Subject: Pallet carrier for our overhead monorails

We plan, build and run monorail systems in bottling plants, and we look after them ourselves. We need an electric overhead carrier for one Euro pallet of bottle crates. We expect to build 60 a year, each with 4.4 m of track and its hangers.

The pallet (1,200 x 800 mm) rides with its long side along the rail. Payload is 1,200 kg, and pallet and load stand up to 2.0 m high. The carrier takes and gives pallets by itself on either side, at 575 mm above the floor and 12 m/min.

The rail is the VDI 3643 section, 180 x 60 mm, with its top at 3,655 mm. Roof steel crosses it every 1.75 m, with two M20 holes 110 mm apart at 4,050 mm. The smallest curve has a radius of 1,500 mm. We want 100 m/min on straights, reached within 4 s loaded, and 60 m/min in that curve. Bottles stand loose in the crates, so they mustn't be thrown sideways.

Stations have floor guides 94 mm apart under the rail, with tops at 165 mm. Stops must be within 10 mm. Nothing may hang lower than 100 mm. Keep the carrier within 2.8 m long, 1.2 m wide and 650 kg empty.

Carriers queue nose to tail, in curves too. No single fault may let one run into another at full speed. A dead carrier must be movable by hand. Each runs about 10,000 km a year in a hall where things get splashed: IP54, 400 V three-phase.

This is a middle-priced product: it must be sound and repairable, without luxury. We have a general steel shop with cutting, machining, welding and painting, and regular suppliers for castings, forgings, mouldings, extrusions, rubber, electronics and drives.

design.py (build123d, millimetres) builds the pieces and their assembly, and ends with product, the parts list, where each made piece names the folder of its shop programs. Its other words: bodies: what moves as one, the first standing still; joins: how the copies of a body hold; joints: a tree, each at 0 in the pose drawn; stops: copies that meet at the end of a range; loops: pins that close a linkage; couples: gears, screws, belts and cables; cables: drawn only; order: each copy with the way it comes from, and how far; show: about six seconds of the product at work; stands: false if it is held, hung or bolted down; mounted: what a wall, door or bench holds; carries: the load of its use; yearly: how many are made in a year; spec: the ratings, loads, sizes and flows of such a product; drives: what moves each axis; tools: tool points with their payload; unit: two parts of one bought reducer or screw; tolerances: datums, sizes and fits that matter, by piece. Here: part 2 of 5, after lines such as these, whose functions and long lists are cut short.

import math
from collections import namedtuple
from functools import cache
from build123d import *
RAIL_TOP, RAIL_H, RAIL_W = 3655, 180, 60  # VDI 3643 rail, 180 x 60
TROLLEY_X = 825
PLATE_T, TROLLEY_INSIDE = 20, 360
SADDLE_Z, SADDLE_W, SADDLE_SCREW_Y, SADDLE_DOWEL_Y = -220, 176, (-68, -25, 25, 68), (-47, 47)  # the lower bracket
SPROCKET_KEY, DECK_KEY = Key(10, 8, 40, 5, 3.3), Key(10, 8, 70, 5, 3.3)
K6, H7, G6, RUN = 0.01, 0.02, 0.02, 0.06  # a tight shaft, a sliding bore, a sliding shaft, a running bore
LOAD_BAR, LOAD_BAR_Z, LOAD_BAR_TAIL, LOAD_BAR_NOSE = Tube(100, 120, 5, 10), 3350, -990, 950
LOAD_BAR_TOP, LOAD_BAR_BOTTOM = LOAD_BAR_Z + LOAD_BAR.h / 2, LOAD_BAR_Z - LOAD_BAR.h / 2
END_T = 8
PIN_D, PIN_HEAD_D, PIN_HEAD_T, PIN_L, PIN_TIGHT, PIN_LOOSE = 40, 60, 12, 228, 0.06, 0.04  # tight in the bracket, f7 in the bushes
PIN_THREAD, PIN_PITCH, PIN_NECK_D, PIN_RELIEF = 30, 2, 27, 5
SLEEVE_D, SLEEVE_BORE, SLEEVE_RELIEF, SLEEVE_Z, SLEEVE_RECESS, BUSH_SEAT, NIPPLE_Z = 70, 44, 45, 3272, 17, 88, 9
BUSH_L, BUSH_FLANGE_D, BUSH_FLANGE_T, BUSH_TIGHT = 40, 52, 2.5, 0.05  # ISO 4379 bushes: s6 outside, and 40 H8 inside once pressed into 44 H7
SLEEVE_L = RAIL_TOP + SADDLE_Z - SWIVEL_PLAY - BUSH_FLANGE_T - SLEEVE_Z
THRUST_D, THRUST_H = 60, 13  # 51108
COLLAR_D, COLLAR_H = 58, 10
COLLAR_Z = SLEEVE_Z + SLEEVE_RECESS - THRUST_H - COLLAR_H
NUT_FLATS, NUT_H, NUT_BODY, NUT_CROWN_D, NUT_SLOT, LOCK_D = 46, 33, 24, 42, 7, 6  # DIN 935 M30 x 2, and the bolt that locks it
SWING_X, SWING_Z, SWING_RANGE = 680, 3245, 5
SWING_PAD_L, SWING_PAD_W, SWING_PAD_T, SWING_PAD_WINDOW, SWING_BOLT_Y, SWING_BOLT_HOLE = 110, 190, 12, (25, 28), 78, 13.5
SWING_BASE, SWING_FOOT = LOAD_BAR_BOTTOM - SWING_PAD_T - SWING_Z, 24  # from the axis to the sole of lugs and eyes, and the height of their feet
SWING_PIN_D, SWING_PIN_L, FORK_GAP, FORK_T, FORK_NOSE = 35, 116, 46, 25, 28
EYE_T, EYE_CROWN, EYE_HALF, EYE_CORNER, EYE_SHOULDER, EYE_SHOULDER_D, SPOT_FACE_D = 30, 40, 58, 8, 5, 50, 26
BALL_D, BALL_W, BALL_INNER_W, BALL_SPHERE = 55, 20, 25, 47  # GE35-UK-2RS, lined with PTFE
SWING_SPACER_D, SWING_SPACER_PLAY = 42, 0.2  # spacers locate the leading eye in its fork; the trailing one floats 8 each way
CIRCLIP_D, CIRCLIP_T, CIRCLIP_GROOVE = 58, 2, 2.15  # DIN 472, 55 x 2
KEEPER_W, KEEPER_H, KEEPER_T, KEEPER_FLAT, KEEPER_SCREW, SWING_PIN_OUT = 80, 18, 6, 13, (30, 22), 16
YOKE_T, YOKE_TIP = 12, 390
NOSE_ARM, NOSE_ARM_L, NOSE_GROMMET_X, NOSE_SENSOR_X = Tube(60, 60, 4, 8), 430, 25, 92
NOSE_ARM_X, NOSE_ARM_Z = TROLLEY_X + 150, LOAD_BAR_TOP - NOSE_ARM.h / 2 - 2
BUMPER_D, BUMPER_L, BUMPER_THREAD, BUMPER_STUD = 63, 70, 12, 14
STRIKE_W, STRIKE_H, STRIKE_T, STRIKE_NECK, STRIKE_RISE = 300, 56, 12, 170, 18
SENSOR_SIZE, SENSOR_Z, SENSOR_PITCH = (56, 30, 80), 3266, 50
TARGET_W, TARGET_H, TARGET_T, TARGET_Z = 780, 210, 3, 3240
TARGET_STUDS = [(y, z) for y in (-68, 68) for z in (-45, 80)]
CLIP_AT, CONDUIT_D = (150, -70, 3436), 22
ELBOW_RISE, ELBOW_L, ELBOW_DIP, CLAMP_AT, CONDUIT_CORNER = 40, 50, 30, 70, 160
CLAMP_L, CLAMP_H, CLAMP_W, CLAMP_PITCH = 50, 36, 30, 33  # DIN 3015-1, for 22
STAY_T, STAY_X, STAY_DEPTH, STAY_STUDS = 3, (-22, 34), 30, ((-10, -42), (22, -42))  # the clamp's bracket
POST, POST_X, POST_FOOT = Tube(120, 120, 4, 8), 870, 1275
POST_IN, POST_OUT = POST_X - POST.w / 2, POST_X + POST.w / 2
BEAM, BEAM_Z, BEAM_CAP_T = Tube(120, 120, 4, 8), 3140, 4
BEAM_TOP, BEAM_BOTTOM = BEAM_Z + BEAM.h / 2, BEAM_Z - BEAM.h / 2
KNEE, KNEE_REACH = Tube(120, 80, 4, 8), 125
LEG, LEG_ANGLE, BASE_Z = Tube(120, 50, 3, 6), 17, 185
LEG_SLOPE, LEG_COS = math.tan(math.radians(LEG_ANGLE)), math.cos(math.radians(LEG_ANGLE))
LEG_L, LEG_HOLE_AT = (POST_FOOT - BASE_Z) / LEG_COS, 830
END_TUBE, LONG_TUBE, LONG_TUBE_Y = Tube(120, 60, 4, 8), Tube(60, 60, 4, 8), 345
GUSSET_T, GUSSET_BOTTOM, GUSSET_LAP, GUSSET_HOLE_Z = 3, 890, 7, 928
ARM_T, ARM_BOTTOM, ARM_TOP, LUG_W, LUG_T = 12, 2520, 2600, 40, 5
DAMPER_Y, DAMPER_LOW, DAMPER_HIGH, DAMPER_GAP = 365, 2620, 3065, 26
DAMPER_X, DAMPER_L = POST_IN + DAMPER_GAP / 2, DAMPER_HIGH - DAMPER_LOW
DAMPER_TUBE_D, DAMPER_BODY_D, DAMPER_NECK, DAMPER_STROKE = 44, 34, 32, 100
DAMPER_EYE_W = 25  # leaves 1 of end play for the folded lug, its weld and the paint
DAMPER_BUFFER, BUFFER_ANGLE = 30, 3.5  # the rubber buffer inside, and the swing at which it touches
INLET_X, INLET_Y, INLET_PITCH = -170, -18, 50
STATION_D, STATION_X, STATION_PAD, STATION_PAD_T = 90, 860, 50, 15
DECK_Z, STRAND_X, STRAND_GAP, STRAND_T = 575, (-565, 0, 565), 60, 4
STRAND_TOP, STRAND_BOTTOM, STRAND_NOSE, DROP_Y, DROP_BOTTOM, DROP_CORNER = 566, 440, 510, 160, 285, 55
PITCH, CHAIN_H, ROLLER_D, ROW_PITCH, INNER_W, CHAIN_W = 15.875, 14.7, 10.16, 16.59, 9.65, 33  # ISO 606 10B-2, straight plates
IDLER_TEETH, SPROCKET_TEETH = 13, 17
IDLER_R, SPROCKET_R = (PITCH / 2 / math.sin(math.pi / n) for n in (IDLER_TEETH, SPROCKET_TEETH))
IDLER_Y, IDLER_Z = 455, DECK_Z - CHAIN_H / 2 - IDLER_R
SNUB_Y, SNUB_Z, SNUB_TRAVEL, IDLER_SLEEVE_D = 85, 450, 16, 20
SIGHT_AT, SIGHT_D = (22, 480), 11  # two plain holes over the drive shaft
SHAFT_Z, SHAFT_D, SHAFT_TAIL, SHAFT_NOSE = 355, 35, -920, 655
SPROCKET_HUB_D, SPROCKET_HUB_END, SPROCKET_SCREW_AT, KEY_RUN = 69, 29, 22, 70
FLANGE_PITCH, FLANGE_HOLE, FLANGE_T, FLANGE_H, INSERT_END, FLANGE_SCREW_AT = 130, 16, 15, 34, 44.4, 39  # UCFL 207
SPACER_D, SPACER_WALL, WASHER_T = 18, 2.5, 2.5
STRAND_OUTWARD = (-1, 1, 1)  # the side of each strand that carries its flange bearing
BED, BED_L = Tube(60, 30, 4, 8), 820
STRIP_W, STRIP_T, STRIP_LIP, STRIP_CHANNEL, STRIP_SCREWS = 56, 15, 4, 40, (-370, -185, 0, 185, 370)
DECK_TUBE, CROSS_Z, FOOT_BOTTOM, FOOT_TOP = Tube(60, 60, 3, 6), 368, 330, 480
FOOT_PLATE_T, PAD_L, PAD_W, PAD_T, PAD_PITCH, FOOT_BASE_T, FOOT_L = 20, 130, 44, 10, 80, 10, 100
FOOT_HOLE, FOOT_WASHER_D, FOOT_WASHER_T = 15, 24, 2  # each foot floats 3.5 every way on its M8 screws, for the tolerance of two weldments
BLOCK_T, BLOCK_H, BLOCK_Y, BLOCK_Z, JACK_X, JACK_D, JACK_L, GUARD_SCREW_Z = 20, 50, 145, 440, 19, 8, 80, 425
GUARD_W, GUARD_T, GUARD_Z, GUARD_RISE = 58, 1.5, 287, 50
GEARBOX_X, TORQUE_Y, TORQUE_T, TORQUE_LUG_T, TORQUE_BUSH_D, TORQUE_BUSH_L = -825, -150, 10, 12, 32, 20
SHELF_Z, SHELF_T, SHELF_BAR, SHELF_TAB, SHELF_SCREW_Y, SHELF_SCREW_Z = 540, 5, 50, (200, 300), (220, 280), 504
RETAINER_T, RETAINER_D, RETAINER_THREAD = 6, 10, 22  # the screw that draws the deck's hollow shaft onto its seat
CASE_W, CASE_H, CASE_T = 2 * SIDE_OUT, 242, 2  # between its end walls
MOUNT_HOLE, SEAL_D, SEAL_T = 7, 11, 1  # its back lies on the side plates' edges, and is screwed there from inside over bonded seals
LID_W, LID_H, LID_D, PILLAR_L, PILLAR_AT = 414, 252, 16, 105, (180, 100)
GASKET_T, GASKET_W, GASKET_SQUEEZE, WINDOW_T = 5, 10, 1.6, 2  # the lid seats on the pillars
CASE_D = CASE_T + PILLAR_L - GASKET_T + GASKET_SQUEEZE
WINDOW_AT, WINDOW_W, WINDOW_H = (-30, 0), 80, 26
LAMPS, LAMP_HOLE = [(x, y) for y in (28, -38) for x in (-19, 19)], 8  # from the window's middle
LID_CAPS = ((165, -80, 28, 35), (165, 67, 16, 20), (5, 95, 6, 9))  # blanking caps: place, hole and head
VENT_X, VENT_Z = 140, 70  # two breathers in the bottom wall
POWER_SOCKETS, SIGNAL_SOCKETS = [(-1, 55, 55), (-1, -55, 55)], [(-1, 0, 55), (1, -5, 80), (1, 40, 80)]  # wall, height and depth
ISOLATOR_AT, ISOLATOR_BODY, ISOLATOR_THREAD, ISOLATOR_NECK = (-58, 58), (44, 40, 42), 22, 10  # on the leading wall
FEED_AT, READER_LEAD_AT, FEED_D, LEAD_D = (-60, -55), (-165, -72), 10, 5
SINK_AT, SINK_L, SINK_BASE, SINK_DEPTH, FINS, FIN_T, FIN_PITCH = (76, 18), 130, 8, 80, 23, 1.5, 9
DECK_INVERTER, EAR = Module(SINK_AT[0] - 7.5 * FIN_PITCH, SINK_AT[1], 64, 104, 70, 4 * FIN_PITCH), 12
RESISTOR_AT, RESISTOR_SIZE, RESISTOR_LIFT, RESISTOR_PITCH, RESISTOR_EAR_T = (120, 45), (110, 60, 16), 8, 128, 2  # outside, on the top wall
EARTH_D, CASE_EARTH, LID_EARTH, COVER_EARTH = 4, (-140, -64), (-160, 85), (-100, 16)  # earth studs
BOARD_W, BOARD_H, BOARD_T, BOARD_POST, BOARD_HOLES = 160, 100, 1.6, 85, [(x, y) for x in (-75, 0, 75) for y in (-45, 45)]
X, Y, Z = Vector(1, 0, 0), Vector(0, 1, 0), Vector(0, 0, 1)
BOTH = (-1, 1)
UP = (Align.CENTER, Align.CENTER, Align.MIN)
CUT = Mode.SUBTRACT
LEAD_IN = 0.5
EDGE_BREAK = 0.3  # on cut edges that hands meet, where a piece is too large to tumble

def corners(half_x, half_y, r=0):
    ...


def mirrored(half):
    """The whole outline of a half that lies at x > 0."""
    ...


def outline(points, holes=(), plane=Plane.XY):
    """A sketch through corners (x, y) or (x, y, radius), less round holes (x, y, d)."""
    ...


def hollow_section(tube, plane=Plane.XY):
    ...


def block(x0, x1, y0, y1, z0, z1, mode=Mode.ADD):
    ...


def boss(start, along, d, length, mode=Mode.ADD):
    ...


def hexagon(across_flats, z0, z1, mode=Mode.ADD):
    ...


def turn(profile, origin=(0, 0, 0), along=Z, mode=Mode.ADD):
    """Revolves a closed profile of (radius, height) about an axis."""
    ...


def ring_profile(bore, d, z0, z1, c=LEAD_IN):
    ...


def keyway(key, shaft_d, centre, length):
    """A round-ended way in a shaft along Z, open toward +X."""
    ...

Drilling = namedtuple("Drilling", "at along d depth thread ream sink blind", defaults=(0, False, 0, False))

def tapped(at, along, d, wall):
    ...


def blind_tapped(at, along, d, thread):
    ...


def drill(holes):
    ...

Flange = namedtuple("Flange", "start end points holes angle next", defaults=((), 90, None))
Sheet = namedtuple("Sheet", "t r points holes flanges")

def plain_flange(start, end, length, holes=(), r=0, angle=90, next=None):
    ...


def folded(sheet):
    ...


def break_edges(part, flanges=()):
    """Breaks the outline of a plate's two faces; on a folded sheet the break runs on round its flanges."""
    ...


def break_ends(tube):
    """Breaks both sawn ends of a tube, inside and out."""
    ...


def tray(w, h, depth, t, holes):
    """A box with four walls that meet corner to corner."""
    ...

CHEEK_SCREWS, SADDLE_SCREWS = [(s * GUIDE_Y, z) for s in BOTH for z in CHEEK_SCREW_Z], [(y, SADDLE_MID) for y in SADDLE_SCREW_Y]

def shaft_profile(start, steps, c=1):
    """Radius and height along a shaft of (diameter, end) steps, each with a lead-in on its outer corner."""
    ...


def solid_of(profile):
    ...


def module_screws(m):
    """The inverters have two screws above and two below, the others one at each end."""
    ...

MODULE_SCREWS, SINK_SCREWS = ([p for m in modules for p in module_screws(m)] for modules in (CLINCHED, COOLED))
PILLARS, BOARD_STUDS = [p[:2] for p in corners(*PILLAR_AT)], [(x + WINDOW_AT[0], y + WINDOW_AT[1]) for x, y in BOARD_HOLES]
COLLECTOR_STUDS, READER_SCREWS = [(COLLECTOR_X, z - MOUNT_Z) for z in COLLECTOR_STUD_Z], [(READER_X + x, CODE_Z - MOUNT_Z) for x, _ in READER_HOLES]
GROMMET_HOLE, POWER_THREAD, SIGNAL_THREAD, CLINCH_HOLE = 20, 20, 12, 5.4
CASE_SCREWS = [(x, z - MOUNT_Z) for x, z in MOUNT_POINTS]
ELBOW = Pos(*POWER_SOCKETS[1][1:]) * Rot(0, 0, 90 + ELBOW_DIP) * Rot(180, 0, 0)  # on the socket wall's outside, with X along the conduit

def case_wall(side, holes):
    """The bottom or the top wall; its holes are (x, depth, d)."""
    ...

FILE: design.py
CASE = Sheet(CASE_T, CASE_T, corners(CASE_W / 2, CASE_H / 2 - 2 * CASE_T),
             [(x, y, d) for points, d in ((PILLARS, 6), (BOARD_STUDS, 3), (COLLECTOR_STUDS, 6), ([CASE_EARTH], EARTH_D), (READER_SCREWS, 4.5), (SINK_SCREWS, 4.5),
                                          (CASE_SCREWS, MOUNT_HOLE), (MODULE_SCREWS, CLINCH_HOLE), ([FEED_AT, READER_LEAD_AT], GROMMET_HOLE)) for x, y in points],
             [case_wall(-1, [(s * VENT_X, VENT_Z, GROMMET_HOLE) for s in BOTH]),
              case_wall(1, [(*RESISTOR_AT, GROMMET_HOLE), *[(RESISTOR_AT[0] + s * RESISTOR_PITCH / 2, RESISTOR_AT[1], 4) for s in BOTH]])])
# The lid is drawn from its outside, so its X runs the other way.
LID_LAMPS = [(-x - WINDOW_AT[0], y + WINDOW_AT[1]) for x, y in LAMPS]
LID = tray(LID_W, LID_H, LID_D, CASE_T, [*[(x, y, 6.6) for x, y in PILLARS], *[(x, y, LAMP_HOLE) for x, y in LID_LAMPS], *[(-x, y, hole) for x, y, hole, _ in LID_CAPS],
                                         (-LID_EARTH[0], LID_EARTH[1], EARTH_D)])
LID_WINDOW = [(x - WINDOW_AT[0], y + WINDOW_AT[1], r) for x, y, r in corners(WINDOW_W / 2, WINDOW_H / 2, 4)]


@cache
def make_controller_case():
    """Back, top and bottom; the two end walls are welded on all round."""
    with BuildPart() as case:
        folded(CASE)
    return case.part


def end_wall(side, holes=()):
    """X is the controller's height and Y its depth."""
    sockets = [(y, z, d + 0.4) for sockets, d in ((POWER_SOCKETS, POWER_THREAD), (SIGNAL_SOCKETS, SIGNAL_THREAD)) for wall, y, z in sockets if wall == side]
    points = mirrored([(CASE_H / 2, 0, 2 * CASE_T), (CASE_H / 2, CASE_D)])
    with BuildPart() as wall:
        extrude(outline(points, [*sockets, *holes]), CASE_T, Z)
    return wall.part


@cache
def make_socket_wall():
    studs = [(ELBOW * Pos(x, y)).position for x, y in STAY_STUDS]
    return end_wall(-1, [(stud.X, stud.Y, 6) for stud in studs])


@cache
def make_switch_wall():
    return end_wall(1, [(*ISOLATOR_AT, ISOLATOR_THREAD + 0.4)])


@cache
def make_controller_lid():
    with BuildPart() as lid:
        folded(LID)
        extrude(outline(LID_WINDOW), CASE_T, Z, mode=CUT)
        walls = [face for axis in (Axis.X, Axis.Y) for face in lid.faces().filter_by(axis) if face.area > LID_H * CASE_T]
        rim = [edge for wall in walls for edge in wall.edges() if edge.center().Z > LID_D / 2]
        openings = [edge for wire in lid.faces().sort_by(Axis.Z)[0].inner_wires() for edge in wire.edges()]
        chamfer([*rim, *openings], EDGE_BREAK)
    return lid.part


@cache
def make_lamp_lens():
    """z = 0 lies on the lid's outside."""
    r = LAMP_HOLE / 2
    with BuildPart() as lens:
        turn([(0, -12), (r - 0.6, -12), (r - 0.1, -11.5), (r - 0.1, 0), (r + 2.5, 0), (r + 2.5, 1), (r, 2.5), (0, 2.5)])
    return lens.part


@cache
def make_vent_plug():
    """z = 0 is the outside of the wall, which lies below it."""
    r = GROMMET_HOLE / 2
    with BuildPart() as plug:
        turn([(0, 7), (r + 4, 7), (r + 6, 5), (r + 6, 0), (r, 0), (r, -CASE_T), (r + 1.5, -CASE_T), (r - 1, -CASE_T - 2.5), (0, -CASE_T - 2.5)])
    return plug.part


@cache
def make_lid_cap(hole, head):
    """z = 0 is the outside of the lid, which lies below it; a large head has a raised rim."""
    r, rim = hole / 2, head / 2
    with BuildPart() as cap:
        turn([(0, 2.5), (rim - 1, 2.5), (rim, 1), (rim, 0), (r, 0), (r, -CASE_T), (r + 0.8, -CASE_T), (r - 1, -CASE_T - 2.5), (0, -CASE_T - 2.5)])
        if head > 30:
            turn(ring_profile(head - 12, head - 2, 1, 6, 1))
    return cap.part


FIN_X = [(k - (FINS - 1) / 2) * FIN_PITCH for k in range(FINS)]
SINK_W = (FINS - 1) * FIN_PITCH + FIN_T
SINK_HOLES = [tapped((x - SINK_AT[0], y - SINK_AT[1], 0), Z, 4, SINK_BASE) for x, y in SINK_SCREWS]


@cache
def make_heat_sink():
    """Stands behind both inverters with its fins upright, between controller and rail. The wall is bare there, with heat paste on both faces."""
    with BuildPart() as sink:
        Box(SINK_W, SINK_L, SINK_BASE, align=UP)
        with Locations(*[(x, 0, SINK_BASE) for x in FIN_X]):
            Box(FIN_T, SINK_L, SINK_DEPTH - SINK_BASE, align=UP)
        drill(SINK_HOLES)
    return sink.part


@cache
def make_brake_resistor():
    """Stands clear of the wall on two feet; its lead leaves underneath."""
    length, width, height = RESISTOR_SIZE
    with BuildPart() as resistor:
        block(-length / 2, length / 2, -width / 2, width / 2, RESISTOR_LIFT, RESISTOR_LIFT + height)
        with Locations((0, 0, RESISTOR_LIFT + height)):
            with GridLocations(1, 8, 1, 7):
                Box(length, 4, 6, mode=CUT)
        for s in BOTH:
            block(s * length / 2, s * (length / 2 - RESISTOR_EAR_T), -width / 2, width / 2, 0, RESISTOR_LIFT)
            block(s * length / 2, s * (RESISTOR_PITCH / 2 + 6), -width / 2, width / 2, 0, RESISTOR_EAR_T)
            boss((s * RESISTOR_PITCH / 2, 0, 0), Z, 4.5, RESISTOR_EAR_T, CUT)
    return resistor.part


@cache
def make_isolator_body():
    """z = 0 is the outside of the wall, which its threaded neck passes."""
    w, h, depth = ISOLATOR_BODY
    with BuildPart() as body:
        extrude(outline(corners(w / 2, h / 2, 3), plane=Plane.XY.offset(-CASE_T)), depth, -Z)
        turn(solid_of(shaft_profile(-CASE_T - 1, [(ISOLATOR_THREAD, ISOLATOR_NECK)])))
    return body.part


@cache
def make_isolator_handle():
    with BuildPart() as handle:
        turn([(ISOLATOR_THREAD / 2, 0), (24, 0), (24, 12), (21, 15), (0, 15), (0, ISOLATOR_NECK + 1), (ISOLATOR_THREAD / 2, ISOLATOR_NECK + 1)])
        extrude(outline([(-21, 15), (21, 15), (21, 33, 5), (-21, 33, 5)], [(10, 24, 8)], Plane.XZ), 5, both=True)
    return handle.part


LUG_RING_T, LUG_END = 0.8, (14, 0, 2.5)


@cache
def make_earth_lug():
    with BuildPart() as lug:
        Cylinder(4, LUG_RING_T, align=UP)
        block(0, 9, -2, 2, 0, LUG_RING_T)
        boss(LUG_END, -X, 4.8, 7)
        Hole(2.15)
    return lug.part


@cache
def make_lid_gasket():
    w, h = LID_W / 2 - 2 * CASE_T, LID_H / 2 - 2 * CASE_T
    with BuildPart() as gasket:
        extrude(outline(corners(w, h)), GASKET_T, Z)
        extrude(outline(corners(w - GASKET_W, h - GASKET_W, 4)), GASKET_T, Z, mode=CUT)
    return gasket.part


@cache
def make_display_window():
    with BuildPart() as window:
        extrude(outline(corners(WINDOW_W / 2 + 8, WINDOW_H / 2 + 8, 4)), WINDOW_T, Z)
    return window.part


@cache
def make_control_board():
    with BuildPart() as board:
        extrude(outline(corners(BOARD_W / 2, BOARD_H / 2), [(x, y, 3.2) for x, y in BOARD_HOLES]), BOARD_T, Z)
    return board.part


@cache
def make_module(m):
    """A bought unit on the controller's back wall, with its screw ears and a ribbed front."""
    ear_x, ear_y = (0, EAR) if m.pitch else (EAR, 0)
    with BuildPart() as module:
        block(-m.w / 2 - ear_x, m.w / 2 + ear_x, -m.h / 2 - ear_y, m.h / 2 + ear_y, 0, 4)
        block(-m.w / 2, m.w / 2, -m.h / 2, m.h / 2, 0, m.depth)
        for x, y in module_screws(m):
            boss((x - m.x, y - m.y, 0), Z, 4.5, 4, CUT)
        with Locations((0, 0, m.depth)):
            with GridLocations(10, 1, int(m.w // 12), 1):
                Box(4, m.h * 0.6, 6, mode=CUT)
    return module.part


@cache
def make_pillar(d, flats, length, thread):
    """Hexagon pillar, tapped at both ends."""
    with BuildPart() as pillar:
        hexagon(flats, 0, length)
        boss((0, 0, 0), Z, d, thread, CUT)
        boss((0, 0, length), -Z, d, thread, CUT)
    return pillar.part


LID_PILLAR, BOARD_PILLAR = (6, 10, PILLAR_L, 14), (3, 5.5, BOARD_POST, 10)
PLUG_L = {POWER_THREAD: 70, SIGNAL_THREAD: 45}
SOCKET_BACK, CORD, CORD_GROOVE = 16, 1.5, 1.15  # an O-ring under each socket's flange


@cache
def make_socket(d):
    """Keyed round panel socket; z = 0 is the outside of the wall."""
    with BuildPart() as socket:
        turn([(0, -SOCKET_BACK), (d / 2 - 0.6, -SOCKET_BACK), (d / 2, 0.6 - SOCKET_BACK), (d / 2, 0), (d / 2 + 5, 0), (d / 2 + 5, 4), (d / 2, 4), (d / 2, 16), (0, 16)])
        turn([(d / 2 + 1, 0), (d / 2 + 3.1, 0), (d / 2 + 3.1, CORD_GROOVE), (d / 2 + 1, CORD_GROOVE)], mode=CUT)
    return socket.part


@cache
def make_socket_seal(d):
    with BuildPart() as seal:
        Torus(d / 2 + 1 + CORD / 2, CORD / 2)
    return seal.part


@cache
def make_plug(d):
    r, end = d * 0.8, PLUG_L[d]
    with BuildPart() as plug:
        turn([(d / 2, 5), (r - 1, 5), (r, 6), (r, 22), (r - 2, 24), (r - 2, end - 16), (r - 1, end - 15), (r - 1, end - 4), (r - 4, end), (0, end), (0, 16), (d / 2, 16)])
    return plug.part


@cache
def make_angled_plug():
    """Its hood is set round the coupling nut to lie along X."""
    d, r = POWER_THREAD, POWER_THREAD * 0.8
    with BuildPart() as plug:
        turn([(d / 2, 5), (r - 1, 5), (r, 6), (r, 22), (r - 1, 23), (r - 1, ELBOW_RISE + r - 1), (r - 4, ELBOW_RISE + r + 2), (0, ELBOW_RISE + r + 2), (0, 16), (d / 2, 16)])
        turn([(0, 0), (r - 2, 0), (r - 2, ELBOW_L - 19), (r - 1, ELBOW_L - 18), (r - 1, ELBOW_L - 3), (r - 3, ELBOW_L), (0, ELBOW_L)], (0, 0, ELBOW_RISE), X)
    return plug.part


def stay_sheet():
    """z = 0 lies on the socket wall, with the socket at the origin; the shelf stands up beside the plug, and is cut back for the lid's rim."""
    (x0, x1), bend = STAY_X, 2 * STAY_T
    edge, root, near, tip = -CLAMP_H / 2 - bend, x1 - x0, CLAMP_AT - CLAMP_W / 2 - x0, CLAMP_AT + CLAMP_W / 2 - x0
    low, high = (ELBOW_RISE + s * CLAMP_L / 2 - bend for s in BOTH)
    shelf = Flange((x0, edge), (x1, edge), [(0, 0), (root, 0), (root, low, 3), (tip, low, 4), (tip, high, 4), (near, high, 10), (0, 12, 6)],
                   [(CLAMP_AT - x0, ELBOW_RISE + s * CLAMP_PITCH / 2 - bend, 6.6) for s in BOTH])
    return Sheet(STAY_T, STAY_T, [(x0, edge - STAY_DEPTH, 5), (x1, edge - STAY_DEPTH, 5), (x1, edge), (x0, edge)], [(x, y, 6.6) for x, y in STAY_STUDS], [shelf])


STAY = stay_sheet()


@cache
def make_conduit_bracket():
    with BuildPart() as bracket:
        folded(STAY)
    return bracket.part


@cache
def make_conduit_clamp():
    """The conduit runs along X; z = 0 lies on the bracket. Its two halves are drawn as one."""
    with BuildPart() as clamp:
        extrude(outline(corners(CLAMP_W / 2, CLAMP_L / 2, 3), [(0, s * CLAMP_PITCH / 2, 6.6) for s in BOTH]), CLAMP_H, Z)
        boss((-CLAMP_W / 2, 0, CLAMP_H / 2), X, CONDUIT_D, CLAMP_W, CUT)
    return clamp.part


@cache
def make_grommet(hole, wall, bore):
    """z = 0 is the outside of the wall, which lies below it."""
    r, lip = hole / 2, hole / 2 + 2.5
    with BuildPart() as grommet:
        turn([(bore / 2, 2.5), (lip - 1, 2.5), (lip, 0), (r, 0), (r, -wall), (lip - 1, -wall), (r - 1, -wall - 2.5), (bore / 2, -wall - 2.5)])
    return grommet.part


# ---------------------------------------------------------------- load bar

GROMMET_SMALL = 12
LOAD_BAR_HOLES = [tapped((CLIP_AT[0], -28, LOAD_BAR.h / 2), -Z, 5, LOAD_BAR.wall)]
SENSOR_BRACKET_SCREWS, SENSOR_BRACKET_T = [(NOSE_SENSOR_X + s * 14, -4) for s in BOTH], 3
NOSE_ARM_HOLES = [Drilling((NOSE_GROMMET_X, -NOSE_ARM.w / 2, 0), Y, GROMMET_SMALL, NOSE_ARM.wall), *[tapped((x, y, -NOSE_ARM.h / 2), Z, 4, NOSE_ARM.wall) for x, y in SENSOR_BRACKET_SCREWS]]
NOSE_CAP_HOLES = [tapped((0, 0, END_T), -Z, BUMPER_THREAD, END_T)]
KEEPER_POINTS = [(s * KEEPER_SCREW[0], KEEPER_SCREW[1]) for s in BOTH]
FORK_HOLES = [blind_tapped((y, z, FORK_T), -Z, 6, 13) for y, z in KEEPER_POINTS]
FORK_BORE, FORK_MID, SLEEVE_HOLE = SWING_PIN_D + RUN, (FORK_GAP + FORK_T) / 2, SLEEVE_D + 0.3
PIN_TOP = RAIL_TOP + SADDLE_Z + PLATE_T
PIN_SHOULDER, LOCK_Z = COLLAR_Z + COLLAR_H - PIN_TOP, COLLAR_Z - NUT_H + LOCK_D / 2
PIN_RUN_D, PIN_SEAT_D = PIN_D - PIN_LOOSE, PIN_D + PIN_TIGHT
PIN_SHANK = [(PIN_RUN_D / 2, PIN_SHOULDER + 1), (PIN_RUN_D / 2, -PLATE_T - 1), (PIN_SEAT_D / 2, -PLATE_T), (PIN_SEAT_D / 2, 0)]
THREAD_START = PIN_SHOULDER - COLLAR_H - NUT_BODY
SWIVEL_PIN = [(PIN_NECK_D / 2 - 1, -PIN_L), (PIN_NECK_D / 2, 1 - PIN_L), (PIN_NECK_D / 2, THREAD_START - 1.5), (PIN_THREAD / 2, THREAD_START), (PIN_THREAD / 2, PIN_SHOULDER),
              (PIN_RUN_D / 2 - 1, PIN_SHOULDER), *PIN_SHANK, (PIN_HEAD_D / 2 - 1, 0), (PIN_HEAD_D / 2, 1), (PIN_HEAD_D / 2, PIN_HEAD_T - 1), (PIN_HEAD_D / 2 - 1, PIN_HEAD_T)]
SWIVEL_PIN_HOLES = [Drilling((0, -PIN_NECK_D / 2, LOCK_Z - PIN_TOP), Y, 6.6, PIN_NECK_D)]
COLLAR_BORE, SLEEVE_SEAT, SLEEVE_SKIRT = PIN_THREAD + 0.2, SLEEVE_BORE + H7 / 2, THRUST_D + 0.6
SEAT_END = SLEEVE_L - BUSH_SEAT


def sleeve_inside(stock=0):
    """From the top: the one seat of both bushes, the relief that the lower bush passes, and the skirt."""
    seat, relief, skirt = SLEEVE_SEAT / 2, SLEEVE_RELIEF / 2, SLEEVE_SKIRT / 2
    return [(seat + LEAD_IN, SLEEVE_L), (seat - stock, SLEEVE_L - LEAD_IN - stock), (seat - stock, SEAT_END + stock), (relief, SEAT_END + seat - relief), (relief, SLEEVE_RECESS + LEAD_IN),
            (relief + LEAD_IN, SLEEVE_RECESS), (skirt, SLEEVE_RECESS), (skirt, LEAD_IN), (skirt + LEAD_IN, 0)]


SLEEVE_HOLES, NIPPLE_THREAD = [tapped((0, -SLEEVE_D / 2, NIPPLE_Z), Y, 6, 5)], 4.5
SWING_PIN = shaft_profile(0, [(SWING_PIN_D - G6, SWING_PIN_L)])
KEEPER_SLOT = (SWING_PIN_OUT - KEEPER_T - 0.2, SWING_PIN_OUT + 0.2)
DAMPER_BOLT_HOLE = 10.5


@cache
def make_load_bar():
    with BuildPart() as bar:
        extrude(hollow_section(LOAD_BAR, Plane.YZ.offset(LOAD_BAR_TAIL)), LOAD_BAR_NOSE - LOAD_BAR_TAIL)
        with Locations(*[(s * TROLLEY_X, 0) for s in BOTH]):
            Hole(SLEEVE_HOLE / 2)
        drill(LOAD_BAR_HOLES)
    return bar.part


@cache
def make_swivel_sleeve():
    """Holds two bushes; its skirt keeps the dust off the thrust bearing, which is greased through it."""
    with BuildPart() as sleeve:
        turn([*shaft_profile(0, [(SLEEVE_D, SLEEVE_L)]), *sleeve_inside()])
        drill(SLEEVE_HOLES)
    return sleeve.part


@cache
def make_grease_nipple():
    with BuildPart() as nipple:
        hexagon(7, 0, 3)
        turn([*shank(6, NIPPLE_THREAD), (3, 3), (2.2, 4), (2.2, 6), (3.25, 7), (3.25, 8), (2, 10), (0, 10)])
    return nipple.part


@cache
def make_flanged_bush():
    bore, r = (PIN_D + H7) / 2, (SLEEVE_BORE + BUSH_TIGHT) / 2
    with BuildPart() as bush:
        turn([(bore, -BUSH_L), (r - LEAD_IN, -BUSH_L), (r, LEAD_IN - BUSH_L), (r, 0), (BUSH_FLANGE_D / 2, 0), (BUSH_FLANGE_D / 2, BUSH_FLANGE_T), (bore + 1, BUSH_FLANGE_T), (bore, BUSH_FLANGE_T - 1)])
    return bush.part


@cache
def make_thrust_housing_washer():
    """Upper washer of a 51108, with the balls."""
    with BuildPart() as washer:
        turn(ring_profile(PIN_D + 2, THRUST_D, THRUST_H - 4, THRUST_H))
        with Locations((0, 0, THRUST_H / 2 + 0.5)):
            Torus(25, 3)  # the row of balls
    return washer.part


@cache
def make_swivel_pin():
    """Ends in a thread for its castle nut, and a plain tip that the locking bolt passes."""
    relief = PIN_SHOULDER - PIN_RELIEF
    with BuildPart() as pin:
        turn(solid_of(SWIVEL_PIN))
        turn([(PIN_NECK_D / 2, relief), (PIN_THREAD, relief), (PIN_THREAD, PIN_SHOULDER), (PIN_NECK_D / 2, PIN_SHOULDER)], mode=CUT)
        drill(SWIVEL_PIN_HOLES)
    return pin.part


@cache
def make_swivel_collar():
    """The nut clamps it to the pin's shoulder, and the thrust bearing stands on it."""
    with BuildPart() as collar:
        turn(ring_profile(COLLAR_BORE, COLLAR_D, 0, COLLAR_H))
    return collar.part


@cache
def make_castle_nut():
    with BuildPart() as nut:
        chamfered_hexagon(NUT_FLATS, NUT_BODY)
        Cylinder(NUT_CROWN_D / 2, NUT_H, align=UP)
        Hole(PIN_THREAD / 2)
        with Locations((0, 0, NUT_BODY)):
            with PolarLocations(0, 3, angular_range=180):
                Box(NUT_SLOT, NUT_FLATS, NUT_H, align=UP, mode=CUT)
    return nut.part


@cache
def make_yoke_arm():
    side, eye = LOAD_BAR.w / 2, DAMPER_HIGH - LOAD_BAR_Z
    points = [(side, -LOAD_BAR.h / 2 + 4), (112, -LOAD_BAR.h / 2 + 4, 30), (250, eye - LUG_W / 2, 25), (YOKE_TIP, eye - LUG_W / 2, 15), (YOKE_TIP, eye + 50, 15),
              (320, eye + 70, 40), (170, LOAD_BAR.h / 2 - 4, 40), (side, LOAD_BAR.h / 2 - 4)]
    with BuildPart() as arm:
        extrude(outline(points, [(DAMPER_Y, eye, DAMPER_BOLT_HOLE)]), YOKE_T / 2, Z, both=True)
        break_edges(arm)
    return arm.part


LUG_DROP = 18
DAMPER_LUG = Sheet(LUG_T, LUG_T, [(-LUG_W / 2, -LUG_DROP), (LUG_W / 2, -LUG_DROP), (LUG_W / 2, LUG_W / 2, 15), (-LUG_W / 2, LUG_W / 2, 15)], [(0, 0, DAMPER_BOLT_HOLE)],
                   [plain_flange((LUG_W / 2, -LUG_DROP), (-LUG_W / 2, -LUG_DROP), DAMPER_GAP - LUG_T)])


@cache
def make_damper_lug():
    with BuildPart() as lug:
        folded(DAMPER_LUG)
    return lug.part


@cache
def make_swing_pad():
    """Welded across load bar or top beam, along both of its webs; it takes the bolts of a fork or of an eye."""
    bolts = [(x, s * SWING_BOLT_Y, SWING_BOLT_HOLE) for x in (-FORK_MID, 0, FORK_MID) for s in BOTH]
    with BuildPart() as pad:
        extrude(outline(corners(SWING_PAD_L / 2, SWING_PAD_W / 2, 8), bolts), SWING_PAD_T, Z)
        extrude(outline(corners(*SWING_PAD_WINDOW, 4)), SWING_PAD_T, Z, mode=CUT)
    return pad.part


def fork_outline(stock=0):
    foot = SWING_BASE - SWING_FOOT
    return outline(mirrored([(22, -FORK_NOSE, FORK_NOSE), (46, foot, 10), (SWING_PAD_W / 2, foot, 3), (SWING_PAD_W / 2, SWING_BASE + stock)]))


@cache
def make_fork_lug():
    """A hanging pillow block, finished before it is bolted on; z = 0 faces the eye."""
    r = FORK_BORE / 2
    with BuildPart() as lug:
        extrude(fork_outline(), FORK_T, Z)
        turn([(0, 0), (r, 0), (r, FORK_T - 1), (r + 1, FORK_T), (0, FORK_T)], mode=CUT)
        for s in BOTH:
            boss((s * SWING_BOLT_Y, SWING_BASE, FORK_T / 2), -Y, SWING_BOLT_HOLE, SWING_FOOT, CUT)
        drill(FORK_HOLES)
    return lug.part


SWING_SPACER = (SWING_PIN_D + 0.1, SWING_SPACER_D, (FORK_GAP - BALL_INNER_W) / 2 - SWING_SPACER_PLAY)


@cache
def make_swing_spacer():
    bore, d, length = SWING_SPACER
    with BuildPart() as spacer:
        turn(ring_profile(bore, d, 0, length))
    return spacer.part


@cache
def make_swing_pin():
    with BuildPart() as pin:
        turn(solid_of(SWING_PIN))
        block(-SWING_PIN_D, SWING_PIN_D, KEEPER_FLAT, SWING_PIN_D, *KEEPER_SLOT, CUT)
    return pin.part


@cache
def make_keeper_plate():
    """DIN 15058 pattern: it lies in the pin's slot and stops it sliding or turning."""
    low = KEEPER_FLAT + 0.2
    with BuildPart() as keeper:
        extrude(outline(mirrored([(KEEPER_W / 2, low, 3), (KEEPER_W / 2, low + KEEPER_H, 3)]), [(y, z, 6.6) for y, z in KEEPER_POINTS]), KEEPER_T, Z)
    return keeper.part


@cache
def make_nose_plate():
    with BuildPart() as plate:
        extrude(outline(corners(LOAD_BAR.w / 2, LOAD_BAR.h / 2, LOAD_BAR.r)), END_T, Z)
    return plate.part


@cache
def make_tail_plate():
    """Closes the load bar and carries the target; its origin is the target's middle."""
    top, shoulder, half = LOAD_BAR_TOP - TARGET_Z, TARGET_H / 2 - 5, 88
    points = mirrored([(half, -65, 12), (half, shoulder, 12), (LOAD_BAR.w / 2, top, 10)])
    with BuildPart() as plate:
        extrude(outline(points, [(y, z, 8) for y, z in TARGET_STUDS]), END_T, Z)
    return plate.part


TARGET_FOLD = 2 * TARGET_T - TARGET_H / 2
TARGET = Sheet(TARGET_T, TARGET_T, mirrored([(TARGET_W / 2, TARGET_FOLD), (TARGET_W / 2, TARGET_H / 2, 3)]), [(y, z, 6) for y, z in TARGET_STUDS],
               [plain_flange((TARGET_W / 2, TARGET_FOLD), (-TARGET_W / 2, TARGET_FOLD), 20, r=4)])


@cache
def make_target_plate():
    with BuildPart() as target:
        folded(TARGET)
        break_edges(target, TARGET.flanges)
    return target.part


@cache
def make_target_reflector():
    with BuildPart() as reflector:
        extrude(outline(mirrored([(TARGET_W / 2, TARGET_FOLD), (TARGET_W / 2, TARGET_H / 2, 3)])), 1, -Z)
    return reflector.part


STRIKE_SCREWS = [(y, z + RAIL_TOP - NOSE_ARM_Z, 11) for y, z in SADDLE_SCREWS]
STRIKE_TOP = STRIKE_SCREWS[0][1] + STRIKE_RISE


@cache
def make_strike_plate():
    """Takes the next carrier's bumper, which in the smallest curve stands up to 140 off the middle; its origin is at the bumper's height."""
    points = mirrored([(STRIKE_W / 2, -STRIKE_H / 2, 6), (STRIKE_W / 2, STRIKE_H / 2 + 8, 30), (STRIKE_NECK / 2, STRIKE_TOP, 20)])
    with BuildPart() as plate:
        extrude(outline(points, STRIKE_SCREWS), STRIKE_T, Z)
    return plate.part


@cache
def make_nose_flange():
    """The nose arm is welded into its window, from both sides."""
    half, rim = NOSE_ARM.w / 2 + 0.15, NOSE_ARM.w / 2 + 12
    points = mirrored([(rim, -rim, 15), (STRIKE_NECK / 2, STRIKE_TOP - 2 * STRIKE_RISE, 20), (STRIKE_NECK / 2, STRIKE_TOP, 8)])
    with BuildPart() as flange:
        extrude(outline(points, STRIKE_SCREWS), STRIKE_T, Z)
        extrude(outline(corners(half, half, NOSE_ARM.r)), STRIKE_T, Z, mode=CUT)
    return flange.part


@cache
def make_nose_arm():
    with BuildPart() as arm:
        extrude(hollow_section(NOSE_ARM, Plane.YZ), NOSE_ARM_L)
        drill(NOSE_ARM_HOLES)
    return arm.part


@cache
def make_nose_cap():
    with BuildPart() as cap:
        extrude(outline(corners(NOSE_ARM.w / 2, NOSE_ARM.h / 2, NOSE_ARM.r)), END_T, Z)
        drill(NOSE_CAP_HOLES)
    return cap.part


@cache
def make_bumper():
    """A cellular buffer on a steel base, whose contact opens at a touch; the lead leaves through its stud."""
    r = BUMPER_D / 2
    with BuildPart() as bumper:
        turn([*shank(BUMPER_THREAD, BUMPER_STUD), (BUMPER_THREAD / 2, 0), (r, 0), (r, BUMPER_L), (0, BUMPER_L)])
        fillet(bumper.edges().sort_by(Axis.Z)[-1], 12)
    return bumper.part


SENSOR_DROP = NOSE_ARM_Z - NOSE_ARM.h / 2 - SENSOR_Z

SENSOR_HOLES = tuple((0, s * SENSOR_PITCH / 2) for s in BOTH)
SENSOR_BACK = SENSOR_SIZE[1] / 2 + SENSOR_BRACKET_T
SENSOR_BRACKET = Sheet(SENSOR_BRACKET_T, SENSOR_BRACKET_T, mirrored([(25, -40, 5), (25, SENSOR_DROP - 2 * SENSOR_BRACKET_T)]), [(x, y, 4.5) for x, y in SENSOR_HOLES],
                       [plain_flange((-25, SENSOR_DROP - 2 * SENSOR_BRACKET_T), (25, SENSOR_DROP - 2 * SENSOR_BRACKET_T), 28,
                                     [(25 + x - NOSE_SENSOR_X, SENSOR_BACK - y - 2 * SENSOR_BRACKET_T, 4.5) for x, y in SENSOR_BRACKET_SCREWS], 5)])


@cache
def make_sensor_bracket():
    with BuildPart() as bracket:
        folded(SENSOR_BRACKET)
    return bracket.part


@cache
def make_distance_sensor():
    """Looks along +X; z = 0 lies on its bracket."""
    length, width, height = SENSOR_SIZE
    with BuildPart() as sensor:
        extrude(outline(corners(length / 2, height / 2, 6)), width, Z)
        for s in BOTH:
            boss((0, s * 17, width / 2), X, 22, length / 2 + 2)
        for x, y in SENSOR_HOLES:
            boss((x, y, 0), Z, 4, 9, CUT)
    return sensor.part


CLIP_SCREW_Y = LOAD_BAR_HOLES[0].at[1]


@cache
def make_conduit_clip():
    """Its origin is the screw's hole, on the load bar."""
    centre = (CLIP_AT[1] - CLIP_SCREW_Y, CLIP_AT[2] - LOAD_BAR_TOP)
    with BuildPart() as clip:
        block(-8, 8, centre[0], 10, 0, 2)
        block(-8, 8, centre[0], centre[0] + 2, 0, centre[1] - CONDUIT_D / 2 - 1)
        boss((-8, *centre), X, CONDUIT_D + 6, 16)
        boss((-8, *centre), X, CONDUIT_D + 2, 16, CUT)
        boss((0, 0, 0), Z, 5.5, 2, CUT)
    return clip.part


def damper_shortening():
    """How far a damper closes before its buffer touches."""
    a, drop = math.radians(BUFFER_ANGLE), SWING_Z - DAMPER_LOW
    low = (DAMPER_Y * math.cos(a) + drop * math.sin(a), SWING_Z + DAMPER_Y * math.sin(a) - drop * math.cos(a))
    return DAMPER_L - math.dist(low, (DAMPER_Y, DAMPER_HIGH))


DAMPER_GLAND = -DAMPER_NECK - 4 - DAMPER_BUFFER - damper_shortening()


def damper_eye(z):
    boss((-DAMPER_EYE_W / 2, 0, z), X, 30, DAMPER_EYE_W)
    boss((-DAMPER_GAP / 2, 0, z), X, 10.1, DAMPER_GAP, CUT)


@cache
def make_damper_rod():
    """Upper eye, dust tube, rod and piston; the origin is the upper eye."""
    tube, cap, piston = DAMPER_TUBE_D / 2, -DAMPER_NECK, DAMPER_GLAND - 20 - DAMPER_STROKE / 2
    with BuildPart() as rod:
        turn([(0, -10), (8, -10), (8, cap + 3), (tube - 4, cap), (tube, cap - 4), (tube, -300), (tube - 1.5, -300), (tube - 1.5, cap - 4), (6, cap - 4),
              (6, piston), (13.97, piston), (13.97, piston - 20), (0, piston - 20)])
        damper_eye(0)
    return rod.part


@cache
def make_damper_cylinder():
    r, foot = DAMPER_BODY_D / 2, DAMPER_NECK - DAMPER_L
    with BuildPart() as cylinder:
        turn([(0, 10 - DAMPER_L), (8, 10 - DAMPER_L), (8, foot - 4), (r - 3, foot), (r, foot + 5), (r, DAMPER_GLAND), (6.03, DAMPER_GLAND), (6.03, DAMPER_GLAND - 20),
              (14, DAMPER_GLAND - 20), (14, foot + 10), (0, foot + 10)])
        damper_eye(-DAMPER_L)
    return cylinder.part


# ---------------------------------------------------------------- hanger

def leg_outside(z):
    """Distance of a leg's outer face from the middle."""
    return POST.h / 2 + (POST_FOOT - z) * LEG_SLOPE


LEG_ACROSS = LEG.h / LEG_COS
BEAM_HALF = POST_OUT - BEAM_CAP_T
INLET_HOLE, OUTLET_HOLE = 30, 45  # cable ways
BEAM_HOLES = [Drilling((INLET_X, INLET_Y, BEAM.h / 2), -Z, INLET_HOLE, BEAM.wall), *[tapped((INLET_X, INLET_Y + s * INLET_PITCH / 2, BEAM.h / 2), -Z, 4, BEAM.wall) for s in BOTH],
              *[Drilling((s * POST_X, 0, -BEAM.h / 2), Z, OUTLET_HOLE, BEAM.wall) for s in BOTH]]
LEG_HOLES = [Drilling((0, LEG.h / 2, LEG_HOLE_AT), -Y, 40, LEG.wall)]  # cable way; its rubber grommet sits on the paint
END_TUBE_HALF = leg_outside(BASE_Z + END_TUBE.h / 2) - LEG_ACROSS
KNEE_HALF = KNEE_REACH / math.sqrt(2) - KNEE.h / 2
STATION_PAD_HOLES = [tapped((0, 0, STATION_PAD_T), -Z, 12, STATION_PAD_T)]
PAD_HOLES = [tapped((s * PAD_PITCH / 2, 0, PAD_T), -Z, 8, PAD_T) for s in BOTH]
TORQUE_LUG_HOLES = [tapped((0, 0, 0), Z, 12, TORQUE_LUG_T)]


def mitred(tube, start, end, start_angle, end_angle):
    """A tube along Z whose ends rise toward +Y by their angles."""
    extrude(hollow_section(tube, Plane.XY.offset(start - tube.h)), end - start + 2 * tube.h)
    for z, angle, keep in ((start, start_angle, Keep.TOP), (end, end_angle, Keep.BOTTOM)):
        split(bisect_by=Plane((0, 0, z), X, Z.rotate(Axis.X, angle)), keep=keep)


@cache
def make_post():
    with BuildPart() as post:
        extrude(hollow_section(POST), BEAM_BOTTOM - POST_FOOT)
    return post.part


@cache
def make_top_beam():
    with BuildPart() as beam:
        extrude(hollow_section(BEAM, Plane.YZ), BEAM_HALF, both=True)
        drill(BEAM_HOLES)
    return beam.part


@cache
def make_beam_cap():
    with BuildPart() as cap:
        with BuildSketch():
            RectangleRounded(BEAM.w, BEAM.h, BEAM.r)
            with Locations((0, 32)):
                SlotOverall(90, 24, mode=CUT)
        extrude(amount=BEAM_CAP_T)
    return cap.part


@cache
def make_knee():
    with BuildPart() as knee:
        mitred(KNEE, -KNEE_HALF, KNEE_HALF, -45, 45)
    return knee.part


@cache
def make_leg():
    """+Y is its inner face."""
    with BuildPart() as leg:
        mitred(LEG, 0, LEG_L, LEG_ANGLE, LEG_ANGLE)
        break_ends(leg)
        drill(LEG_HOLES)
    return leg.part


@cache
def make_gusset():
    points = mirrored([(leg_outside(GUSSET_BOTTOM) - GUSSET_LAP, GUSSET_BOTTOM - POST_FOOT, 3), (POST.h / 2 - GUSSET_LAP, 0), (POST.h / 2 - GUSSET_LAP, 30, 3)])
    with BuildPart() as gusset:
        extrude(outline(points, [(0, GUSSET_HOLE_Z - POST_FOOT, 16)]), GUSSET_T / 2, Z, both=True)
        break_edges(gusset)
    return gusset.part


@cache
def make_base_end_tube():
    with BuildPart() as tube:
        mitred(END_TUBE, -END_TUBE_HALF, END_TUBE_HALF, LEG_ANGLE, -LEG_ANGLE)
        break_ends(tube)
    return tube.part


@cache
def make_base_long_tube():
    with BuildPart() as tube:
        extrude(hollow_section(LONG_TUBE, Plane.YZ), POST_IN, both=True)
    return tube.part


@cache
def make_cross_arm():
    top, eye, ear = ARM_TOP - ARM_BOTTOM, DAMPER_LOW - ARM_BOTTOM, LUG_W / 2
    points = mirrored([(DAMPER_Y + ear, 0, 4), (DAMPER_Y + ear, eye + ear, 15), (DAMPER_Y - ear, eye + ear, 15), (DAMPER_Y - ear, top, 6)])
    with BuildPart() as arm:
        extrude(outline(points, [(s * DAMPER_Y, eye, DAMPER_BOLT_HOLE) for s in BOTH]), ARM_T / 2, Z, both=True)
        break_edges(arm)
    return arm.part


EYE_TOP = EYE_CORNER + (SWING_BASE - EYE_CORNER - (EYE_HALF - EYE_CORNER) * math.sin(math.radians(SWING_RANGE))) / math.cos(math.radians(SWING_RANGE))
EYE_SEAT, EYE_FOOT, SPOT_FACE = BALL_D - 0.02, SWING_FOOT - SWING_BASE, 1.5


def eye_outline(stock=0):
    foot = EYE_FOOT + SPOT_FACE
    with BuildSketch() as sketch:
        add(outline(mirrored([(SWING_PAD_W / 2, -SWING_BASE - stock), (SWING_PAD_W / 2, foot), (EYE_HALF, foot, 4), (EYE_HALF, EYE_TOP, EYE_CORNER)])))
        with BuildLine():
            CenterArc((0, 0), EYE_CROWN, 0, 180)
            Line((-EYE_CROWN, 0), (EYE_CROWN, 0))
        make_face()
        fillet([v for v in sketch.vertices() if abs(v.Y - EYE_TOP) < 0.1 and abs(v.X) < EYE_CROWN], 5)
    return sketch.sketch


@cache
def make_swing_eye():
    """A pillow block that seats the spherical bearing between a shoulder and a circlip. Its top corners meet the load bar's pad as a last stop, after the dampers' buffers."""
    seat, clip = EYE_SEAT / 2, EYE_SHOULDER + BALL_W
    with BuildPart() as eye:
        extrude(eye_outline(), EYE_T, Z)
        turn([(0, 0), (EYE_SHOULDER_D / 2, 0), (EYE_SHOULDER_D / 2, EYE_SHOULDER), (seat, EYE_SHOULDER), (seat, clip), (CIRCLIP_D / 2, clip), (CIRCLIP_D / 2, clip + CIRCLIP_GROOVE),
              (seat, clip + CIRCLIP_GROOVE), (seat, EYE_T - LEAD_IN), (seat + LEAD_IN, EYE_T), (0, EYE_T)], mode=CUT)
        for s in BOTH:
            boss((s * SWING_BOLT_Y, EYE_FOOT, EYE_T / 2), Y, SPOT_FACE_D, SPOT_FACE, CUT)
            boss((s * SWING_BOLT_Y, EYE_FOOT, EYE_T / 2), -Y, SWING_BOLT_HOLE, SWING_FOOT, CUT)
    return eye.part


@cache
def make_ball_inner():
    with BuildPart() as ring:
        Sphere(BALL_SPHERE / 2)
        Box(BALL_D, BALL_D, BALL_INNER_W, mode=Mode.INTERSECT)
        Hole(SWING_PIN_D / 2)
    return ring.part


@cache
def make_ball_outer():
    with BuildPart() as ring:
        turn(ring_profile(40, BALL_D, -BALL_W / 2, BALL_W / 2))
        Sphere((BALL_SPHERE + RUN) / 2, mode=CUT)
    return ring.part


@cache
def make_circlip():
    with BuildPart() as clip:
        Cylinder(CIRCLIP_D / 2, CIRCLIP_T, align=UP)
        Hole(24.5)
        block(-6, 6, 0, CIRCLIP_D, 0, CIRCLIP_T, CUT)
    return clip.part


@cache
def make_roller_pad():
    with BuildPart() as pad:
        extrude(outline(corners(STATION_PAD / 2, STATION_PAD / 2, 4)), STATION_PAD_T, Z)
        drill(STATION_PAD_HOLES)
    return pad.part


@cache
def make_foot_pad():
    with BuildPart() as pad:
        extrude(outline(corners(PAD_L / 2, PAD_W / 2, 4)), PAD_T, Z)
        drill(PAD_HOLES)
    return pad.part


@cache
def make_torque_lug():
    with BuildPart() as lug:
        extrude(outline(mirrored([(32, BASE_Z + 15 - SHAFT_Z, 4), (22, 22, 18)])), TORQUE_LUG_T, Z)
        drill(TORQUE_LUG_HOLES)
    return lug.part


INLET_RISE, INLET_NOSE = 26, 45


@cache
def make_inlet_socket():
    with BuildPart() as socket:
        extrude(outline(corners(20, INLET_PITCH / 2 + 7, 5), [(0, s * INLET_PITCH / 2, 4.5) for s in BOTH]), 4, Z)
        block(-17, 17, -17, 17, 0, 10)
    return socket.part


@cache
def make_inlet_plug():
    with BuildPart() as plug:
        extrude(outline(corners(19, 19, 4), plane=Plane.XY.offset(10)), 34, Z)
        chamfer(plug.faces().sort_by(Axis.Z)[-1].edges(), 3)
        boss((0, 0, INLET_RISE), X, CONDUIT_D + 7, INLET_NOSE)
    return plug.part


# ---------------------------------------------------------------- chain deck

IDLER_AT = [(-IDLER_Y, IDLER_Z), (IDLER_Y, IDLER_Z), (SNUB_Y, SNUB_Z), (-SNUB_Y, SNUB_Z)]  # the last two stand in slots, and together take up two links
AXLE_HOLE = 12.5
SHELF_STUDS = [(s * y, SHELF_SCREW_Z) for s in BOTH for y in SHELF_SCREW_Y]
BED_HOLES = [tapped((0, BED.h / 2, z), -Y, 4, BED.wall) for z in STRIP_SCREWS]
STRIP_SECTION = mirrored([(STRIP_W / 2, 0), (STRIP_W / 2, STRIP_T + STRIP_LIP), (STRIP_CHANNEL / 2, STRIP_T + STRIP_LIP), (STRIP_CHANNEL / 2, STRIP_T)])
STRIP_SUNK = 1
STRIP_HOLES = [Drilling((0, STRIP_T, z), -Y, 4.5, STRIP_T, sink=9 + 2 * STRIP_SUNK) for z in STRIP_SCREWS]
FOOT_PLATE_HOLES = [tapped((0, 0, FOOT_PLATE_T), -Z, 16, FOOT_PLATE_T)]
BLOCK_HOLES = [tapped((x, BLOCK_T / 2, z - BLOCK_Z), -Y, d, BLOCK_T) for x, z, d in ((-JACK_X, SNUB_Z, JACK_D), (JACK_X, SNUB_Z, JACK_D), (0, GUARD_SCREW_Z, 6))]
CROSS_HALF = STRAND_X[2] - DECK_TUBE.w / 2
DECK_KEY_X = GEARBOX_X - 50
SPROCKET_KEY_AT = 8
SHAFT_END_HOLE = blind_tapped((0, 0, SHAFT_TAIL), Z, RETAINER_D, RETAINER_THREAD)
# Each sprocket's keyway runs on to the free side of its strand, where the key is laid in.
SHAFT_KEYWAYS = [(DECK_KEY_X, DECK_KEY.length), *[(x + SPROCKET_KEY_AT - s * KEY_RUN / 2, SPROCKET_KEY.length + KEY_RUN) for x, s in zip(STRAND_X, STRAND_OUTWARD)]]


@cache
def make_strand_plate():
    """X is along the chain, Y the height above the floor."""
    half = [(DROP_Y - DROP_CORNER, DROP_BOTTOM, 20), (DROP_Y, DROP_BOTTOM + DROP_CORNER, 20), (DROP_Y, STRAND_BOTTOM, 8), (STRAND_NOSE, STRAND_BOTTOM, 55), (STRAND_NOSE, STRAND_TOP, 45)]
    holes = [*[(y, z, AXLE_HOLE) for y, z in IDLER_AT[:2]], *[(y, z, 6) for y, z in SHELF_STUDS], (0, SHAFT_Z, SHAFT_D + 15), *[(s * FLANGE_PITCH / 2, SHAFT_Z, 13) for s in BOTH],
             *[(s * SIGHT_AT[0], SIGHT_AT[1], SIGHT_D) for s in BOTH]]
    with BuildPart() as plate:
        with BuildSketch():
            add(outline(mirrored(half), holes))
            with Locations(*IDLER_AT[2:]):
                SlotCenterToCenter(SNUB_TRAVEL, AXLE_HOLE, mode=CUT)
        extrude(amount=STRAND_T)
        break_edges(plate)
    return plate.part


@cache
def make_chain_bed():
    with BuildPart() as bed:
        extrude(hollow_section(BED), BED_L / 2, both=True)
        drill(BED_HOLES)
    return bed.part


@cache
def make_wear_strip():
    with BuildPart() as strip:
        extrude(outline(STRIP_SECTION), BED_L / 2, Z, both=True)
        drill(STRIP_HOLES)
    return strip.part


@cache
def make_cross_tube():
    with BuildPart() as tube:
        extrude(hollow_section(DECK_TUBE, Plane.YZ), CROSS_HALF, both=True)
        break_ends(tube)
    return tube.part


@cache
def make_foot_post():
    with BuildPart() as post:
        extrude(hollow_section(DECK_TUBE), FOOT_TOP - FOOT_BOTTOM)
    return post.part


@cache
def make_middle_post():
    with BuildPart() as post:
        extrude(hollow_section(DECK_TUBE), FOOT_TOP - CROSS_Z - DECK_TUBE.h / 2)
    return post.part


@cache
def make_foot_plate():
    with BuildPart() as plate:
        extrude(outline(corners(DECK_TUBE.w / 2, DECK_TUBE.h / 2, DECK_TUBE.r)), FOOT_PLATE_T, Z)
        drill(FOOT_PLATE_HOLES)
    return plate.part


@cache
def make_levelling_foot():
    """Its spindle is turned by the hexagon, and swivels in the base; the two are drawn as one."""
    with BuildPart() as foot:
        extrude(outline(corners(PAD_PITCH / 2 + 14, PAD_W / 2, 12), [(s * PAD_PITCH / 2, 0, FOOT_HOLE) for s in BOTH]), FOOT_BASE_T, Z)
        turn([(0, 0), (15, 0), (15, FOOT_BASE_T), (11, FOOT_BASE_T + 6), (8, FOOT_BASE_T + 6), (8, FOOT_L - 1), (7, FOOT_L), (0, FOOT_L)])
        hexagon(17, FOOT_BASE_T, FOOT_BASE_T + 16)
    return foot.part


@cache
def make_tension_block():
    with BuildPart() as part:
        Box(STRAND_GAP, BLOCK_T, BLOCK_H)
        drill(BLOCK_HOLES)
    return part.part


@cache
def make_bearing_spacer():
    with BuildPart() as spacer:
        Cylinder(SPACER_D / 2, STRAND_GAP, align=UP)
        Hole(SPACER_D / 2 - SPACER_WALL)
    return spacer.part


def guard_side(s):
    half, w = BLOCK_Y + BLOCK_T / 2 - GUARD_T - GUARD_RISE, GUARD_W / 2
    foot = GUARD_Z + GUARD_RISE + 2 * GUARD_T
    slope = GUARD_RISE * math.sqrt(2)
    upright = plain_flange((0, slope), (GUARD_W, slope), GUARD_SCREW_Z + 12 - foot, [(w, GUARD_SCREW_Z - foot, 6.6)], 4, 45)
    return plain_flange((s * half, s * w), (s * half, -s * w), slope, angle=45, next=upright)


GUARD = Sheet(GUARD_T, GUARD_T, corners(BLOCK_Y + BLOCK_T / 2 - GUARD_T - GUARD_RISE, GUARD_W / 2), [], [guard_side(s) for s in BOTH])


@cache
def make_chain_guard():
    with BuildPart() as guard:
        folded(GUARD)
        break_edges(guard, GUARD.flanges)
    return guard.part


@cache
def make_deck_shaft():
    with BuildPart() as shaft:
        boss((0, 0, SHAFT_TAIL), Z, SHAFT_D, SHAFT_NOSE - SHAFT_TAIL)
        for centre, length in SHAFT_KEYWAYS:
            keyway(SPROCKET_KEY, SHAFT_D, centre, length)
        drill([SHAFT_END_HOLE])
    return shaft.part


def toothed(teeth, r):
    """Two rows of ISO 606 teeth about Z, with a gap on +X; the chain's middle plates lie on the shroud between them."""
    with BuildSketch() as row:
        Circle(r + 4.5)
        with PolarLocations(r, teeth):
            Circle(ROLLER_D / 2 + 0.3, mode=CUT)
            Polygon((-2.4, -4.8), (6, -9), (6, 9), (-2.4, 4.8), align=None, mode=CUT)
    for s in BOTH:
        extrude(Pos(0, 0, s * ROW_PITCH / 2) * row.sketch, INNER_W / 2 - 0.4, Z, both=True)
    Cylinder(r - CHAIN_H / 2, ROW_PITCH)


@cache
def make_sprocket():
    with BuildPart() as sprocket:
        toothed(SPROCKET_TEETH, SPROCKET_R)
        boss((0, 0, 0), Z, SPROCKET_HUB_D, SPROCKET_HUB_END)
        Hole((SHAFT_D + H7) / 2)
        block(0, SHAFT_D / 2 + SPROCKET_KEY.hub, -SPROCKET_KEY.w / 2 - H7, SPROCKET_KEY.w / 2 + H7, -CHAIN_W, CHAIN_W, CUT)
        boss((0, 0, SPROCKET_SCREW_AT), X, 6, SPROCKET_HUB_D, CUT)
    return sprocket.part


@cache
def make_idler():
    with BuildPart() as idler:
        toothed(IDLER_TEETH, IDLER_R)
        Hole((IDLER_SLEEVE_D - 3 + RUN) / 2)
    return idler.part


@cache
def make_idler_sleeve():
    end, shoulder, r = STRAND_GAP / 2, (ROW_PITCH + INNER_W) / 2 - 0.3, IDLER_SLEEVE_D / 2
    side = [(6.1, end), (r, end), (r, shoulder), (r - 1.5, shoulder)]
    with BuildPart() as sleeve:
        turn([*side, *[(a, -z) for a, z in reversed(side)]])
    return sleeve.part


# The wheels that a chain passes, in order: centre, pitch radius (negative where it bends the other way) and teeth.
CHAIN_WHEELS = [(0, SHAFT_Z, SPROCKET_R, SPROCKET_TEETH), (*IDLER_AT[3], -IDLER_R, IDLER_TEETH), (*IDLER_AT[0], IDLER_R, IDLER_TEETH), (*IDLER_AT[1], IDLER_R, IDLER_TEETH), (*IDLER_AT[2], -IDLER_R, IDLER_TEETH)]


def chain_wraps():
    """For each wheel, the direction of the chain's left side where it arrives, and the angle that it turns through."""
    headings = []
    for (y0, z0, r0, _), (y1, z1, r1, _) in zip(CHAIN_WHEELS, CHAIN_WHEELS[1:] + CHAIN_WHEELS[:1]):
        headings.append(math.atan2(z1 - z0, y1 - y0) + math.asin((r1 - r0) / math.hypot(y1 - y0, z1 - z0)))
    sweeps = [-((headings[k - 1] - headings[k]) % math.tau) if wheel[2] > 0 else (headings[k] - headings[k - 1]) % math.tau for k, wheel in enumerate(CHAIN_WHEELS)]
    return [(headings[k - 1] + math.pi / 2, sweep) for k, sweep in enumerate(sweeps)]


def on_wheel(wheel, angle, out=0):
    y, z, r, _ = wheel
    return (y + (r + out) * math.cos(angle), z + (r + out) * math.sin(angle))
